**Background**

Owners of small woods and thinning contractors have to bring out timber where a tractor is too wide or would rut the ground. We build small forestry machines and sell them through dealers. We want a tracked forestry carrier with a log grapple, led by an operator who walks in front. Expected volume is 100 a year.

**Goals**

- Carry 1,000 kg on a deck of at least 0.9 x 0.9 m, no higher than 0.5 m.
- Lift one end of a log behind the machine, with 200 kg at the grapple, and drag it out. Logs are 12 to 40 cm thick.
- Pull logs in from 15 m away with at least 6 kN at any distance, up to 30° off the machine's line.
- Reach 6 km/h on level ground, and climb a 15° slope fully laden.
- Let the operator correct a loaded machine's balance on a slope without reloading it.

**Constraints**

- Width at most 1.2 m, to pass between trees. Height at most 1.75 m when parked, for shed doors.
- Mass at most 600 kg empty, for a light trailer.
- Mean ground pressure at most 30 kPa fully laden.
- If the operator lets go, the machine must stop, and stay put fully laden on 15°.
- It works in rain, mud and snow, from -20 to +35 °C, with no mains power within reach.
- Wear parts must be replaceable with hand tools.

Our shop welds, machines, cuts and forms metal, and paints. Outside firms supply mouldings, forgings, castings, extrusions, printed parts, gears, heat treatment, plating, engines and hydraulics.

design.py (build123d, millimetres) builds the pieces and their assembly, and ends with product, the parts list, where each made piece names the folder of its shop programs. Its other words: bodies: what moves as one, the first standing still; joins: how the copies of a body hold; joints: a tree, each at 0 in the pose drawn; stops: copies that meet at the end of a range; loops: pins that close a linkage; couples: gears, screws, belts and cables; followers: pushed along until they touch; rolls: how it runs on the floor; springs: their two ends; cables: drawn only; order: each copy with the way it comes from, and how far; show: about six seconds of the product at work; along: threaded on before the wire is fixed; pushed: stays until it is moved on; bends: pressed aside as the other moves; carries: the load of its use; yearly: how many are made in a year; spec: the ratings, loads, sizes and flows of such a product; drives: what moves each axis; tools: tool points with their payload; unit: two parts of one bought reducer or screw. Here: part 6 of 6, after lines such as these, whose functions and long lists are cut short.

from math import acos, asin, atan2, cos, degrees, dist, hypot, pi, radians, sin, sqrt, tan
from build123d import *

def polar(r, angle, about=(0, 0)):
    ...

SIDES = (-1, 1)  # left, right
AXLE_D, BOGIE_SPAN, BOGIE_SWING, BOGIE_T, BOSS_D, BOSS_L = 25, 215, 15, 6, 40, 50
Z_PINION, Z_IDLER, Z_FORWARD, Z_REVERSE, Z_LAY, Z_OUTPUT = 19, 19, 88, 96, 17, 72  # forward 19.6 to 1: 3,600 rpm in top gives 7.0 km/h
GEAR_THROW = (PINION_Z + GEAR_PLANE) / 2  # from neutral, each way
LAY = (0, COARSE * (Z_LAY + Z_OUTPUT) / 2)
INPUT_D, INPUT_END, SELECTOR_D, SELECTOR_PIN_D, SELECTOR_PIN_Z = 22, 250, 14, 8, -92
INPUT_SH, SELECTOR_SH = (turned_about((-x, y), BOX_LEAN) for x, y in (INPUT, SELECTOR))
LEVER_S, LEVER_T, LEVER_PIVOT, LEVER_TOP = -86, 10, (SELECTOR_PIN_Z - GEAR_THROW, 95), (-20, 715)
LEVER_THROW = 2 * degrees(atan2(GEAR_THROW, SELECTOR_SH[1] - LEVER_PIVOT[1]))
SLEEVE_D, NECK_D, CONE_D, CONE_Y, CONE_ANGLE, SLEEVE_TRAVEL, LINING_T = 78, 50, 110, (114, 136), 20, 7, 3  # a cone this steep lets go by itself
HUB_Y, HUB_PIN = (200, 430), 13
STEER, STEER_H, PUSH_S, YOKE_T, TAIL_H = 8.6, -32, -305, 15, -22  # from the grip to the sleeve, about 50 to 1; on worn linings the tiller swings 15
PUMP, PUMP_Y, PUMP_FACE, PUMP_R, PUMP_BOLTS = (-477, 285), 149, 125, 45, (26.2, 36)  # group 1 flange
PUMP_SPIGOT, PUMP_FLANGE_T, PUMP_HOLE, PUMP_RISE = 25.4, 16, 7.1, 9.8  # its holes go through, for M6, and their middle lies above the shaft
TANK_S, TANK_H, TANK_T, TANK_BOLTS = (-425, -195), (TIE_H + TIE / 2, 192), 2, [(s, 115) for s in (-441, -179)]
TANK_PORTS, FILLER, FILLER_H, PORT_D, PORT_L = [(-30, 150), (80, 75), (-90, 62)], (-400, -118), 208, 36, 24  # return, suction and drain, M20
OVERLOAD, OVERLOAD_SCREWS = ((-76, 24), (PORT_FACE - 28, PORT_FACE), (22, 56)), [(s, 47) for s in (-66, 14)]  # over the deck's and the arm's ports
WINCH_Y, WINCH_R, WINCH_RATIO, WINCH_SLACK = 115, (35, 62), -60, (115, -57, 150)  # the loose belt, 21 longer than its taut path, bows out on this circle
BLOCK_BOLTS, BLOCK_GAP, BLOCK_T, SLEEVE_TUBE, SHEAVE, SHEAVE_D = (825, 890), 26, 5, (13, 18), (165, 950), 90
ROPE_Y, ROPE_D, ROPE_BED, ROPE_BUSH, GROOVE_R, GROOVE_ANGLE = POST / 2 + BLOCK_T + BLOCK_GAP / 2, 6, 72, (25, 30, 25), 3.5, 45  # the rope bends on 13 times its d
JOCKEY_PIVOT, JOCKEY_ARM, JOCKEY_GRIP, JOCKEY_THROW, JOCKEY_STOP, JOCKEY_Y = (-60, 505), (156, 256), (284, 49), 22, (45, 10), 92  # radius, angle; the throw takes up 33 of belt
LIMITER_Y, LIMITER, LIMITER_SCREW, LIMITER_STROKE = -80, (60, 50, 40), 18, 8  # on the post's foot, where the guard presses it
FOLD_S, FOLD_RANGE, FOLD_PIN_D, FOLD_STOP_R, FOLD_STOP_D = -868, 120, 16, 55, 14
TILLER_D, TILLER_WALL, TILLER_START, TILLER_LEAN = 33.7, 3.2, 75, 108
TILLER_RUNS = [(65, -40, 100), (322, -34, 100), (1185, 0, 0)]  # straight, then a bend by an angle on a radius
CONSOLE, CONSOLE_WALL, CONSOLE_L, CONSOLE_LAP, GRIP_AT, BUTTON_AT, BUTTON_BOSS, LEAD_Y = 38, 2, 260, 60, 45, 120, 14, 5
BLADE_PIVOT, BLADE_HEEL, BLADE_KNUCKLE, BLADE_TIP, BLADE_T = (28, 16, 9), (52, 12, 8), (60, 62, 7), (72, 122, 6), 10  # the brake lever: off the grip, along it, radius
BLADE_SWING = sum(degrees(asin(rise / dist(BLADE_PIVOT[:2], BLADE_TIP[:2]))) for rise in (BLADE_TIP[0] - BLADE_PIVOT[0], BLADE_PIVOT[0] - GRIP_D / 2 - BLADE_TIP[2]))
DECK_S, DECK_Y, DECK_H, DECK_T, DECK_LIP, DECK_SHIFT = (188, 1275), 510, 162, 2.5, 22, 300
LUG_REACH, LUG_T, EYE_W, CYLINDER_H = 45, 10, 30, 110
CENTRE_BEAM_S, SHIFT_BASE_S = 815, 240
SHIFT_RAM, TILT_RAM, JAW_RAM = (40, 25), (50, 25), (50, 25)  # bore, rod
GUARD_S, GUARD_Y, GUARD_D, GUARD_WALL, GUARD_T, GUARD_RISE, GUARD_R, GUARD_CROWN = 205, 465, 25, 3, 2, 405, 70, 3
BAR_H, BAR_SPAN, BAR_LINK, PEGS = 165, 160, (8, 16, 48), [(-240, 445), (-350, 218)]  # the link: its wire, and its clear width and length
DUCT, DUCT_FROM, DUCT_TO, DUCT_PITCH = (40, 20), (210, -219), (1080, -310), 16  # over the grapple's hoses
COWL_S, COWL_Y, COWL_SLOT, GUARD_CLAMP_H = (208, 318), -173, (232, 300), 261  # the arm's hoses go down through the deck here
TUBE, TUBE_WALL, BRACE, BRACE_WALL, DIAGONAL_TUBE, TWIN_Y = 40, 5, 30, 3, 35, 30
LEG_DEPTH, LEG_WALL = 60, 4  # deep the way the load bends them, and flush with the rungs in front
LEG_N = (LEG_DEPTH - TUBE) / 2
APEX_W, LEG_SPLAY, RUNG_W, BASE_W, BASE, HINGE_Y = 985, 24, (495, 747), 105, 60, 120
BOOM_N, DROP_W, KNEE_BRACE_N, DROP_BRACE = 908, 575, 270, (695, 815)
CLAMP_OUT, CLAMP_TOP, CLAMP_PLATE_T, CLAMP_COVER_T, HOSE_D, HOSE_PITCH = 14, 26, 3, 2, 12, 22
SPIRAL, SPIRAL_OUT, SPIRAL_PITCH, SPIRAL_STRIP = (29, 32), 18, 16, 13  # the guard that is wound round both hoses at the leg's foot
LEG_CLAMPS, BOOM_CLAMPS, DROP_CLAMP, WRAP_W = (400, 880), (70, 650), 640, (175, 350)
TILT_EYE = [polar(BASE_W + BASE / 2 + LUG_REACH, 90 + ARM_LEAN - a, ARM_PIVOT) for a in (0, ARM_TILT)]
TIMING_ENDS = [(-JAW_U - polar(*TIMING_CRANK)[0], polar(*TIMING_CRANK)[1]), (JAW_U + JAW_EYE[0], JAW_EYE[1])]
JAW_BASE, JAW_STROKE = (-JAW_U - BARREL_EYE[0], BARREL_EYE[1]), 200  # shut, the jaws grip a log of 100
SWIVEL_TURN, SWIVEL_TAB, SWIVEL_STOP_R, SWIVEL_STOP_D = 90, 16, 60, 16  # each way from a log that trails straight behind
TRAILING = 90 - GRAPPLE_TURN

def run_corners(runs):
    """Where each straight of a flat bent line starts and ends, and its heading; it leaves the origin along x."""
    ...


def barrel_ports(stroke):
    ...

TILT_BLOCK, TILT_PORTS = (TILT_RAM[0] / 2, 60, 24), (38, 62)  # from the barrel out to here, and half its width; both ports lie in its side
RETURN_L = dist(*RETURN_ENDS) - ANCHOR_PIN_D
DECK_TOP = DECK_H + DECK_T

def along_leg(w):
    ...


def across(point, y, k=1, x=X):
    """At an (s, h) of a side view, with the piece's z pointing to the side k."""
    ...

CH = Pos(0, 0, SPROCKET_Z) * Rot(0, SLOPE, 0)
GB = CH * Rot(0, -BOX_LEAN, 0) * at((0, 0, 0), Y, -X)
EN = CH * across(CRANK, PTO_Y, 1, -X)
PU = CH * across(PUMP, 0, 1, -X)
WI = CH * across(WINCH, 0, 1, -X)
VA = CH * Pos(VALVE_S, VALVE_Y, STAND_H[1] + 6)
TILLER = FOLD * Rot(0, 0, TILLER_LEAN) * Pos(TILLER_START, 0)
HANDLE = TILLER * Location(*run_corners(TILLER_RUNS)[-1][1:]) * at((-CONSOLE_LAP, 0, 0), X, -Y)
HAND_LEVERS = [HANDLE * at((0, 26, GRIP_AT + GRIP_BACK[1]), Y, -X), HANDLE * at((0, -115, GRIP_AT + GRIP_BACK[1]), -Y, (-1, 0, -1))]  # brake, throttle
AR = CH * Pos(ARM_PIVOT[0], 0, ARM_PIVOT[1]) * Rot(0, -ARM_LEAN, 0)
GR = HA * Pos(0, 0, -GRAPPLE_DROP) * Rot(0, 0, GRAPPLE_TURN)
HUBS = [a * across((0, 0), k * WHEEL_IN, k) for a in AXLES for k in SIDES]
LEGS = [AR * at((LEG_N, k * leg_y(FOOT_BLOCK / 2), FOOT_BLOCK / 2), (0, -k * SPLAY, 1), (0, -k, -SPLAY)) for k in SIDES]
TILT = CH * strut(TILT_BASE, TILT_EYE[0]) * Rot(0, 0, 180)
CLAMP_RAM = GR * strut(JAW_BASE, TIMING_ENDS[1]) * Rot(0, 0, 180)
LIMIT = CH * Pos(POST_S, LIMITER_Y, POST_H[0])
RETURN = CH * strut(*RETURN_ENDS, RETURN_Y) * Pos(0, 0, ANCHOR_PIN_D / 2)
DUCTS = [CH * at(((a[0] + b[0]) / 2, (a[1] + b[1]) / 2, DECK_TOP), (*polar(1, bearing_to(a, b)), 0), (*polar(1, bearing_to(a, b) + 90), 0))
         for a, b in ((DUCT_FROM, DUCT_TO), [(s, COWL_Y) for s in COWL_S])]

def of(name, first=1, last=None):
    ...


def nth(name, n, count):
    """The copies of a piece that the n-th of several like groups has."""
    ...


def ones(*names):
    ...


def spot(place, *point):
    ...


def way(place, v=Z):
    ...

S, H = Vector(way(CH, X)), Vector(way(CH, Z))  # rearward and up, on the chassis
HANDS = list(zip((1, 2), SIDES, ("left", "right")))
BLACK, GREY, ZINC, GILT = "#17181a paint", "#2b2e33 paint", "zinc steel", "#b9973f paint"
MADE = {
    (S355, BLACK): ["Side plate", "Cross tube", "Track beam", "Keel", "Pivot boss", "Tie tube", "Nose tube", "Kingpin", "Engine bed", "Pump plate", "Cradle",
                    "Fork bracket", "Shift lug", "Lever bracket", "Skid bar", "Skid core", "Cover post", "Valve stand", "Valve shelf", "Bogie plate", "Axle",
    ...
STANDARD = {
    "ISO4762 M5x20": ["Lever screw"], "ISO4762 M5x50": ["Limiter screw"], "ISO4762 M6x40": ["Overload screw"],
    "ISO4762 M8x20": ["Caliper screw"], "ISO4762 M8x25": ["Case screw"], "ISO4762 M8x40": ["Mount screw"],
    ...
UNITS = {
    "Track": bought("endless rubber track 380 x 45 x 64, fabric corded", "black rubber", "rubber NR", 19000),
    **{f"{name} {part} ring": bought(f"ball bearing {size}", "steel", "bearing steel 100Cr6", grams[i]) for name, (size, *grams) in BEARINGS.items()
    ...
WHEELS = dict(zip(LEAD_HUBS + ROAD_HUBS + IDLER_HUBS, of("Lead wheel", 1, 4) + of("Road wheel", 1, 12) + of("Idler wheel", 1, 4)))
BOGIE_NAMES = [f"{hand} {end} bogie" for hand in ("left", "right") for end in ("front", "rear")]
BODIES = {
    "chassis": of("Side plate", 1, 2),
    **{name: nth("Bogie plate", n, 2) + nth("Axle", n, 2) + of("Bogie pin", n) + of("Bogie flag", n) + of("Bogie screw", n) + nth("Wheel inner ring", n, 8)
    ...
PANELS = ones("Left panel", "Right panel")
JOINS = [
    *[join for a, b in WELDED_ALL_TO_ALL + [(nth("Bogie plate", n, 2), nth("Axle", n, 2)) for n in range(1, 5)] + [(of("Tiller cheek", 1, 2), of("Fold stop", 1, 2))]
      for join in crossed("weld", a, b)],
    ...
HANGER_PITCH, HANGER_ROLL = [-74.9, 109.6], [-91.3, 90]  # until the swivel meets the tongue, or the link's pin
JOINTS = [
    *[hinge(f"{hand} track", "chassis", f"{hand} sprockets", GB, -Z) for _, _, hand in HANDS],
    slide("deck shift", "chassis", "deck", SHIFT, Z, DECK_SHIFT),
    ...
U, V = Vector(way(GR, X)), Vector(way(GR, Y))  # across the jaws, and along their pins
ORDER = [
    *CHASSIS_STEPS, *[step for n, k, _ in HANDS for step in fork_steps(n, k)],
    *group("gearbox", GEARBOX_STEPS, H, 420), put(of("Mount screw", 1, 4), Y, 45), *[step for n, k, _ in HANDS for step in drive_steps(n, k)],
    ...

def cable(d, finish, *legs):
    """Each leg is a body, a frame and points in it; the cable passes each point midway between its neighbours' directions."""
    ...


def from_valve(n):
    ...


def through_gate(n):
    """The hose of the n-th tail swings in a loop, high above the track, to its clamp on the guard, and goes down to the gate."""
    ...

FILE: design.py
def grapple_hose(k, loop):
    p, out = k * HOSE_PITCH / 2, TUBE / 2 + CLAMP_OUT
    y, top, back = p - TWIN_Y, APEX_W + out, BOOM_N + out
    half, lane = dist(DUCT_FROM, DUCT_TO) / 2, k * DUCT_PITCH / 2
    return cable(HOSE_D, HOSE, *through_gate(4 + (k < 0)), ("deck", DUCTS[0], [(lane, LAID - DECK_TOP, z) for z in (20 - half, 50 - half, half - 30, half)]),
                 ("deck", CH, [(1128, 2 * p - 359, LAID), (1197 + 4 * k, 2 * p - 401, LAID + 15 + 2 * k)]),
                 ("arm", LEGS[0], [(k * (SPIRAL[0] - HOSE_D) / 2, LEG_DEPTH / 2 + SPIRAL_OUT, along_leg(w))
                                   for w in (WRAP_W[0] - 25, WRAP_W[0], WRAP_W[1] - 30, WRAP_W[1] - 10)]),
                 ("arm", LEGS[0], [(p, out + LEG_N, along_leg(w)) for w in (LEG_CLAMPS[0] - 14, LEG_CLAMPS[0] + 20, LEG_CLAMPS[1] - 20, LEG_CLAMPS[1] + 14)]),
                 ("arm", AR, [(-43, y - 4, top - 48), (-18, y, top), (30, y, top + 4), (BOOM_CLAMPS[0] - 14, y, top), (BOOM_CLAMPS[0] + 20, y, top),
                              (BOOM_CLAMPS[1] - 20, y, top), (BOOM_CLAMPS[1] + 20, y, top),
                              (830, y - 4, top + 26), (925, y - 12, top + 12), (back + 18, y - 10, 930), (back + 4, y, 780), (back, y, DROP_CLAMP + 25),
                              (back, y, DROP_CLAMP - 14), (back, y, DROP_CLAMP - 30)]), ("head", GR, loop[:-2]), ("jaw barrel", CLAMP_RAM, loop[-2:]))


def along_tiller(k, lift):
    """From the grip to the steering arm, on the side k and so far off the tube's middle."""
    side = -k * (TILLER_D / 2 + 4)
    line = [(*polar(lift, heading + 90, p), side) for start, end, heading in run_corners(TILLER_RUNS)[1:] for p in (start, end)]
    return [("tiller", HANDLE, [(-lift - 26, k * 26, 70), (-lift - 4, -side * 1.2, -20)]),
            ("tiller", TILLER, [*line[2::-1], (40, lift, 1.7 * side), (-20, lift, 2.2 * side)]),
            ("steering arm", CH, [(FOLD_S + 45, k * 48, STEER_H + lift + 5), (FOLD_S + 140, k * 25, STEER_H + lift), (-680, k * 25, STEER_H + lift)])]


def coil(turns):
    """Spare rope hangs on its peg in loose turns of these radii."""
    y, top = PEGS[0][0], DECK_TOP + PEGS[0][1] + 5 + ROPE_D / 2 + 0.5
    return [(GUARD_S + 6 + 5 * (i + j / 8), *polar(r, 90 + 45 * j, (y + lean * (j > 0), top - r))) for i, (r, lean) in enumerate(turns) for j in range(8)]


HOSE, LAID = "black rubber", DECK_TOP + HOSE_D / 2 + 1.5
JAW_PORTS, JAW_PORT_X = barrel_ports(JAW_STROKE), JAW_RAM[0] / 2 + 10
SHIFT_PORTS, SHIFT_PORT_H = [SHIFT_BASE_S + z for z in barrel_ports(DECK_SHIFT)], CYLINDER_H - SHIFT_RAM[0] / 2 - 10
# Power: the engine gives 6.3 kW to the variator and the pump; there is no battery and no board.
# Oil: tank, strainer, pump (18 l/min), valve (relief 140 bar; spools for deck, arm and grapple, two hoses each), return filter, tank.
# The deck gets 5 l/min and the arm 3, a stroke in 3 to 5 s. Valves on the arm's and the jaws' cylinders hold the load if a hose bursts.
# The overload valve reads the load on the arm's cylinder, and dumps the oil of each move that adds to it. With the deck forward it stops the arm at 90 bar,
# down as well as up. Once the guard leaves the limiter's plunger, it stops the arm at 60 bar, and the deck's way back at 40; deck forward and the jaws always work.
# Load chart, with the arm 25 degrees down: 200 kg with the deck forward (it tips at 275), 115 kg with it back (175).
# Even on the raised arm 200 kg make 52 bar, so the deck will not go back with them; it takes 140 kg at most.
# Ignition: the engine's own magneto, under 1 A in its primary; the stop button's two-core lead shorts that to the crankcase, which stops every drive.
# Cable ties hold the cables along the tiller and the hoses under the deck; they are not drawn
# Downhill, with the brake held off and the throttle shut, the driving pulley's freewheel turns the engine and the pump in the low ratio:
# their drag of about 4.5 Nm holds the laden machine to 0.7 m/s on 15 degrees, and the disc stays cool.
# The rope is drawn stowed. To pull, it goes from the top sheave down the post and out under the fairlead's roller:
# 10 kN on the first layer, 7 on the last. Above 3 kN the machine is strapped to a stump by the eyes in its nose.
CABLES = [
    cable(19, HOSE, ("chassis", CH, [(TANK_S[0] - 64, *TANK_PORTS[1]), (-520, 80, 76), (-590, 79, 108), (-620, 78, 180), (-605, 76, 260), (-552, 75, 293),
        (PUMP[0] - 48, 75, PUMP[1] + PUMP_RISE)])),

    cable(14, HOSE, ("chassis", PU, [(-15, 20, PUMP_FACE - 100), (-15, 20, PUMP_FACE - 130)]),
          ("chassis", CH, [(-455, -130, 320), (-445, -205, 430), (-425, -215, 650), (-400, -215, 718)]), ("chassis", VA, [(-150, -15, 39), (-125, -15, 40)])),
    cable(16, HOSE, ("chassis", VA, [(-125, 15, 40), (-155, 15, 39)]),
          ("chassis", CH, [(-420, -185, 708), (-460, -182, 620), (-497, -180, 400), (-507, -175, 225), (-507, -145, 166), (-507, -105, 151), (-507, -85, 150)])),
    *[cable(HOSE_D, HOSE, from_valve(n), ("chassis", CH,
        [(22 * n - 170, -250 + 12 * n, 400), (22 * n - 95, -245 + 12 * n, 255), (-15, -175 + 16 * n, 165), (70, -118 + 18 * n, 112), (150, -86 + 18 * n, 86),
         (195, -82 + 18 * n, SHIFT_PORT_H),
                                                          *[(s - 120, -76, SHIFT_PORT_H)] * (1 - n), (s - 42, -66, SHIFT_PORT_H), (s - 4, -32, SHIFT_PORT_H),
                                                          (s, -11, SHIFT_PORT_H)])) for n, s in enumerate(SHIFT_PORTS[::-1])],
    *[cable(HOSE_D, HOSE, *through_gate(2 + n), ("deck", CH,
        [(COWL_SLOT[0] + 4, COWL_Y + 8 - 16 * n, LAID), (COWL_SLOT[1] - 18, COWL_Y + 8 - 16 * n, 156), (335, -150 - 19 * n, 152), (405 + 10 * n, -92 - 14 * n, 151),
         (450 + 6 * n, -66 - 16 * n, 137), (490, -62 - 18 * n, 132), (540, -62 - 18 * n, 131), (690, -62 - 18 * n, 134), (725, -62 - 18 * n, 150), (764, -60 - 25 * n, LAID + 3),
         (819 + 9 * n, -76 - 14 * n, LAID + 7 + 5 * n)]),
            ("tilt barrel", TILT, [(53 - 6 * n, TILT_BLOCK[2] + 38 + 3 * n, z - 18), (46 - 2 * n, TILT_BLOCK[2] + 16 - 4 * n, z - 2), (46, TILT_BLOCK[2], z)]))
      for n, z in enumerate(TILT_PORTS)],
    # The pilot hose, from the load on the arm's cylinder to the overload valve, is tied along the arm's two hoses.
    cable(5, HOSE, ("chassis", VA, [(10, -72, OVERLOAD[2][0]), (14, -72, 0), (62, -72, -150)]), ("chassis", CH, [(-116, -268, 392), (-44, -249, 300), (56, -228, 386)]),
          ("deck", CH, [(86, -182, 486), (132, COWL_Y, 524), (166, COWL_Y, 478), (168, COWL_Y, 410), (170, COWL_Y, 290), (164, COWL_Y, 216), (178, COWL_Y, 178),
                        (205, COWL_Y, 168), (230, COWL_Y, 168), (250, COWL_Y, 158), (275, -170, 145), (305, -152, 144), (330, -133, 146), (385, -88, 147),
                        (440, -54, 136), (490, -49, 132), (690, -49, 134), (725, -48, 150), (764, -45, LAID), (812, -34, LAID - 2)]),
          ("tilt barrel", TILT, [(54, 13, 2), (46, 12, TILT_PORTS[0] - 12)])),
    # The limiter sets the overload valve, and drains back to it.
    *[cable(8, HOSE, ("chassis", VA, [(OVERLOAD[0][0], -67 - 10 * n, 32 + 14 * n), (-92, -67 - 10 * n, 30 + 14 * n), (-120 - 8 * n, -65 - 10 * n, 8 + 9 * n),
                                      (-131 - 12 * n, -60 - 10 * n, -40)]),
            ("chassis", CH, [(-305 - 12 * n, -220 - 10 * n, 480), (-255 - 10 * n, -203 - 10 * n, 270), (-170, -200 - 10 * n, 218 - 6 * n),
                             (-50, -172 - 10 * n, 216 - 6 * n), (40, -112 - 14 * n, 208)]),
            ("chassis", LIMIT, [(-52, 12 - 24 * n, 20), (-LIMITER[0] / 2, 12 - 24 * n, 20)])) for n in (0, 1)],
    grapple_hose(-1, [(77, -65, 301), (71, -76, 222), (15, -80, 172), (-66, -78, 152), (-110, -60, 112), (JAW_PORT_X + 4, 30, JAW_PORTS[0] + 1), (JAW_PORT_X, 11, JAW_PORTS[0])]),
    grapple_hose(1, [(98, -58, 318), (156, -60, 272), (228, -58, 246), (262, -45, 200), (246, -22, 140), (195, -4, 102), (JAW_PORT_X + 2, 0, JAW_PORTS[1] + 32),
                     (JAW_PORT_X, 0, JAW_PORTS[1] + 11)]),
    cable(5, HOSE, ("tiller", HAND_LEVERS[1], [(36, 0, 0), (36, 0, -25)]), ("tiller", HANDLE, [(-42, -42, 160)]), *along_tiller(-1, 6),
          ("chassis", CH, [(-590, -70, 50), (-590, -100, 260), (-545, -55, 450)]), ("chassis", EN, [(220, 133, -160), (195, 135, -160)])),
    cable(5, HOSE, ("tiller", HAND_LEVERS[0], [(BLADE_HEEL[0], 0, 0), (BLADE_HEEL[0], 0, -16)]), ("tiller", HANDLE, [(-52, -15, 211), (-44, -10, 150)]), *along_tiller(1, 0),
          ("chassis", CH, [(-590, 70, 15), (-535, 122, 120), (-502, 125, 184), (-462, 125, 200), (-430, 125, 201), (-190, 125, 201), (-160, 124, 201), (-126, 121, 192)]),
          ("chassis", GB, [(80, 186, 119), (80, LAY[1] + 44, 119)])),
    cable(4, HOSE, ("tiller", HANDLE, [(0, LEAD_Y, BUTTON_AT + 9), (0, LEAD_Y, CONSOLE_L - 14), (0, LEAD_Y, CONSOLE_L + 6), (0, LEAD_Y, CONSOLE_L + 14),
                                         (8, 2, CONSOLE_L + 36), (28, -5, CONSOLE_L + 38), (36, -10, CONSOLE_L + 14), (30, -14, CONSOLE_L - 30)]),
          ("tiller", HANDLE, [(24, -16, 70)]),
          *along_tiller(-1, -1)[1:], ("chassis", CH, [(-580, -78, 45), (-575, -105, 250), (-500, -75, 345)]), ("chassis", EN, [(155, 0, -200), (128, 0, -200)])),
    cable(ROPE_D, ZINC, ("chassis", WI, [(91, 40, ROPE_Y), (79, 66, ROPE_Y)]),
          ("chassis", CH, [(SHEAVE[0] - 49, ROPE_Y, 936), *[(s, ROPE_Y, h) for s, h in (polar(ROPE_BED / 2 + 4, a, SHEAVE) for a in (155, 115, 80, 50))],
                           (245, ROPE_Y, 930), (292, ROPE_Y, 866), (305, ROPE_Y, 790)]),
          ("deck", CH, [(304, 46, 716), (286, 34, 640), (258, -18, 600), (230, -110, 594),
                        *coil([(152, -10), (136, 12), (124, 6), (104, 14), (140, 18)]), (238, -240, 619), (246, -310, 585), (255, -352, 490), (257, -350, 397)])),
]

product = {
    "name": "Tracked forestry carrier with log grapple",
    "yearly": 100,
    "pieces": {
        **{name: {"folder": name.lower().replace(" ", "_"), "material": material, "finish": finish} for (material, finish), names in MADE.items() for name in names},
        **{name: {"bought": size} for size, names in STANDARD.items() for name in names},
        **UNITS,
    },
    "bodies": BODIES,
    "joins": JOINS,
    "joints": JOINTS,
    "stops": [
        *[{"joint": "deck shift", "at": end, "between": ones("Shift rod", "Shift barrel")} for end in (0, DECK_SHIFT)],
        *[{"joint": "tiller fold", "at": end, "between": [f"Fold stop-{n}", "Steering arm-1"]} for n, end in ((1, 0), (2, FOLD_RANGE))],
        *[{"joint": "brake lever", "at": end, "between": ["Brake lever-1", stop]} for end, stop in ((0, "Brake perch-1"), (BLADE_SWING, "Grip loop-2"))],
        *[{"joint": "steering", "at": -k * STEER, "between": of("Clutch sleeve", n) + of("Brake lining", n)} for n, k, _ in HANDS],
        *[{"joint": "gear lever", "at": end, "between": ones("Selector", case)} for end, case in ((0, "Right case"), (LEVER_THROW, "Left case"))],
        *[{"joint": "grapple swivel", "at": TRAILING - k * SWIVEL_TURN, "between": ones("Swivel tab") + of("Swivel stop", n)} for n, k, _ in HANDS],
        *[{"joint": "hanger pitch", "at": end, "between": of("Swivel ear", n) + ones("Tongue")} for n, end in zip((2, 1), HANGER_PITCH)],
        *[{"joint": "hanger roll", "at": end, "between": ones("Swivel body", "Link pin")} for end in HANGER_ROLL],
        *[{"joint": "winch lever", "at": end, "between": ones("Jockey lever", "Jockey stop")} for end in (0, JOCKEY_THROW)],
        *[{"joint": name, "at": -k * BOGIE_SWING, "between": [nth("Axle", n, 2)[k > 0], f"Keel-{(n + 1) // 2}"]} for n, name in enumerate(BOGIE_NAMES, 1) for k in SIDES],
    ],
    "loops": [
        {"between": ["tilt rod", "arm"], "at": spot(CH * across(TILT_EYE[0], 0)), "axis": [0, 1, 0]},
        *[{"between": [body, "wide jaw"], "at": spot(GR * across(TIMING_ENDS[1], 0)), "axis": list(V)} for body in ("timing links", "jaw rod")],
        {"between": ["gear lever", "selector"], "type": "slot", "at": spot(CH, LEVER_S, SELECTOR_PIN_Z, SELECTOR_SH[1]), "axis": list(S),
         "along": way(CH, Vector(0, GEAR_THROW, SELECTOR_SH[1] - LEVER_PIVOT[1]).normalized())},
    ],
    "couples": [
        {"follows": "output shaft", "drive": "left track", "ratio": 1, "between": ones("Output shaft", "Clutch sleeve")},
        {"follows": "right track", "drive": "output shaft", "ratio": 1, "between": ["Clutch sleeve-2", "Output shaft-1"]},
        {"follows": "lay shaft", "drive": "output shaft", "ratio": -Z_OUTPUT / Z_LAY, "between": ones("Lay shaft", "Output wheel")},
        {"follows": "idler gear", "drive": "lay shaft", "ratio": -Z_FORWARD / Z_IDLER, "between": ones("Idler gear", "Forward wheel")},
        {"follows": "input shaft", "drive": "idler gear", "ratio": -Z_IDLER / Z_PINION, "between": ones("Sliding pinion", "Idler gear")},
        {"follows": "crankshaft", "drive": "input shaft", "between": ones("Driving pulley", "Driven pulley"), "belt": "Variator belt-1"},
        {"follows": "pump", "drive": "crankshaft", "between": ones("Pump pulley", "Crank pulley"), "belt": "Pump belt-1"},
        {"follows": "winch input", "drive": "input shaft", "between": ones("Winch pulley", "Take-off pulley"), "belt": "Winch belt-1"},
        {"follows": "winch", "drive": "winch input", "ratio": 1 / WINCH_RATIO, "between": ones("Winch shaft", "Winch input"), "unit": True},
        *[{"follows": f"wheel {i + 1}", "drive": f"{hand} track", "between": [WHEELS[i], f"Sprocket-{2 * n}"], "belt": f"Track-{n}"}
          for n, k, hand in HANDS for i, hub in enumerate(HUBS) if k * hub.position.Y > 0],
    ],
    "followers": [
        *[{"joint": f"{hand} fork", "between": of("Fork tail", n) + of("Steering adjuster", n), "toward": -1} for n, _, hand in HANDS],
        *[{"joint": f"{hand} clutch", "between": of("Clutch sleeve", n) + of("Fork roller", 2 * n), "toward": -1} for n, _, hand in HANDS],
        *[{"joint": f"{hand} front bogie", "between": [f"Lead wheel-{2 * n - 1}", f"Track-{n}"], "toward": -1} for n, _, hand in HANDS],
        *[{"joint": f"{hand} rear bogie", "between": [f"Road wheel-{6 * n - 3}", f"Track-{n}"], "pushed": True} for n, _, hand in HANDS],
        {"joint": "detent", "between": ones("Detent ball", "Gear lever"), "toward": -1},
        {"joint": "limiter", "between": ones("Limiter plunger", "Guard sheet"), "toward": 1},
        {"joint": "pinion", "between": ones("Sliding pinion", "Selector"), "pushed": True},
    ],
    "bends": [["Winch belt-1", "Jockey outer ring-1"]],
    "springs": [{"copy": f"Clutch spring-{n}", "from": [f"{hand} sleeve", spot(GB, 0, 0, k * CONE_Y[1])], "to": [f"{hand} sprockets", spot(GB, 0, 0, k * HUB_Y[0])]}
                for n, k, hand in HANDS] + [{"copy": "Return spring-1", "from": ["jockey", spot(RETURN)], "to": ["chassis", spot(RETURN, 0, 0, RETURN_L)]}],
    "rolls": {"along": [-1, 0, 0], "wheels": [["wheel 17", "Idler wheel-1"]], "driven_by": "wheel 17"},
    "cables": CABLES,
    "order": ORDER,
    "drives": [
        {"joint": "left track", "by": ones("Engine", "Crankshaft"), "rated": 360, "peak": 410, "speed": 1100, "brake": True},  # each track's half
        {"joint": "deck shift", "by": ones("Shift barrel", "Shift rod"), "rated": 10000, "peak": 17000, "speed": 66},
        {"joint": "arm tilt", "by": ones("Tilt barrel", "Tilt rod"), "rated": 2350, "peak": 3300, "speed": 11},  # it lifts on 90 bar, and holds on 130
        {"joint": "grapple", "by": ones("Jaw barrel", "Jaw rod"), "rated": 1000, "peak": 1350, "speed": 75},  # on each jaw
    ],
    "tools": [{"on": "Head top-1", "at": spot(GR, 0, 0, -250), "payload_kg": 200}],  # picked up and carried with the deck forward
    "carries": [{"on": PANELS + ones("Deck floor"), "newtons": 9800}],
    "show": [
        {"move": {"tiller fold": 95, "deck shift": DECK_SHIFT, "grapple swivel": TRAILING}, "seconds": 1.2},
        {"move": {"deck shift": 0, "arm tilt": 18, "hanger pitch": -18}, "seconds": 1.2},
        {"move": {"grapple": 75, "hanger roll": 0}, "seconds": 0.8},
        {"move": {"arm tilt": 0, "hanger pitch": 0, "brake lever": BLADE_SWING}, "seconds": 0.9},
        {"move": {"left track": 360}, "seconds": 1.6},
        {"move": {"steering": STEER}, "seconds": 0.3},
        {"move": {"steering": 0}, "seconds": 0.3},
    ],
    "spec": {
        "size": [None, 1080, 1560],
        "grams": 484000,
        "loads": [{"on": "Head top-1", "newtons": 1960, "way": [0, 0, -1]}, {"on": "Fairlead pin-1", "newtons": 10000, "way": list(S)},
                  {"on": "Guide pin-2", "newtons": 5000, "way": [0, 1, 0]}],  # the rope at 30 degrees to the side
    },
}
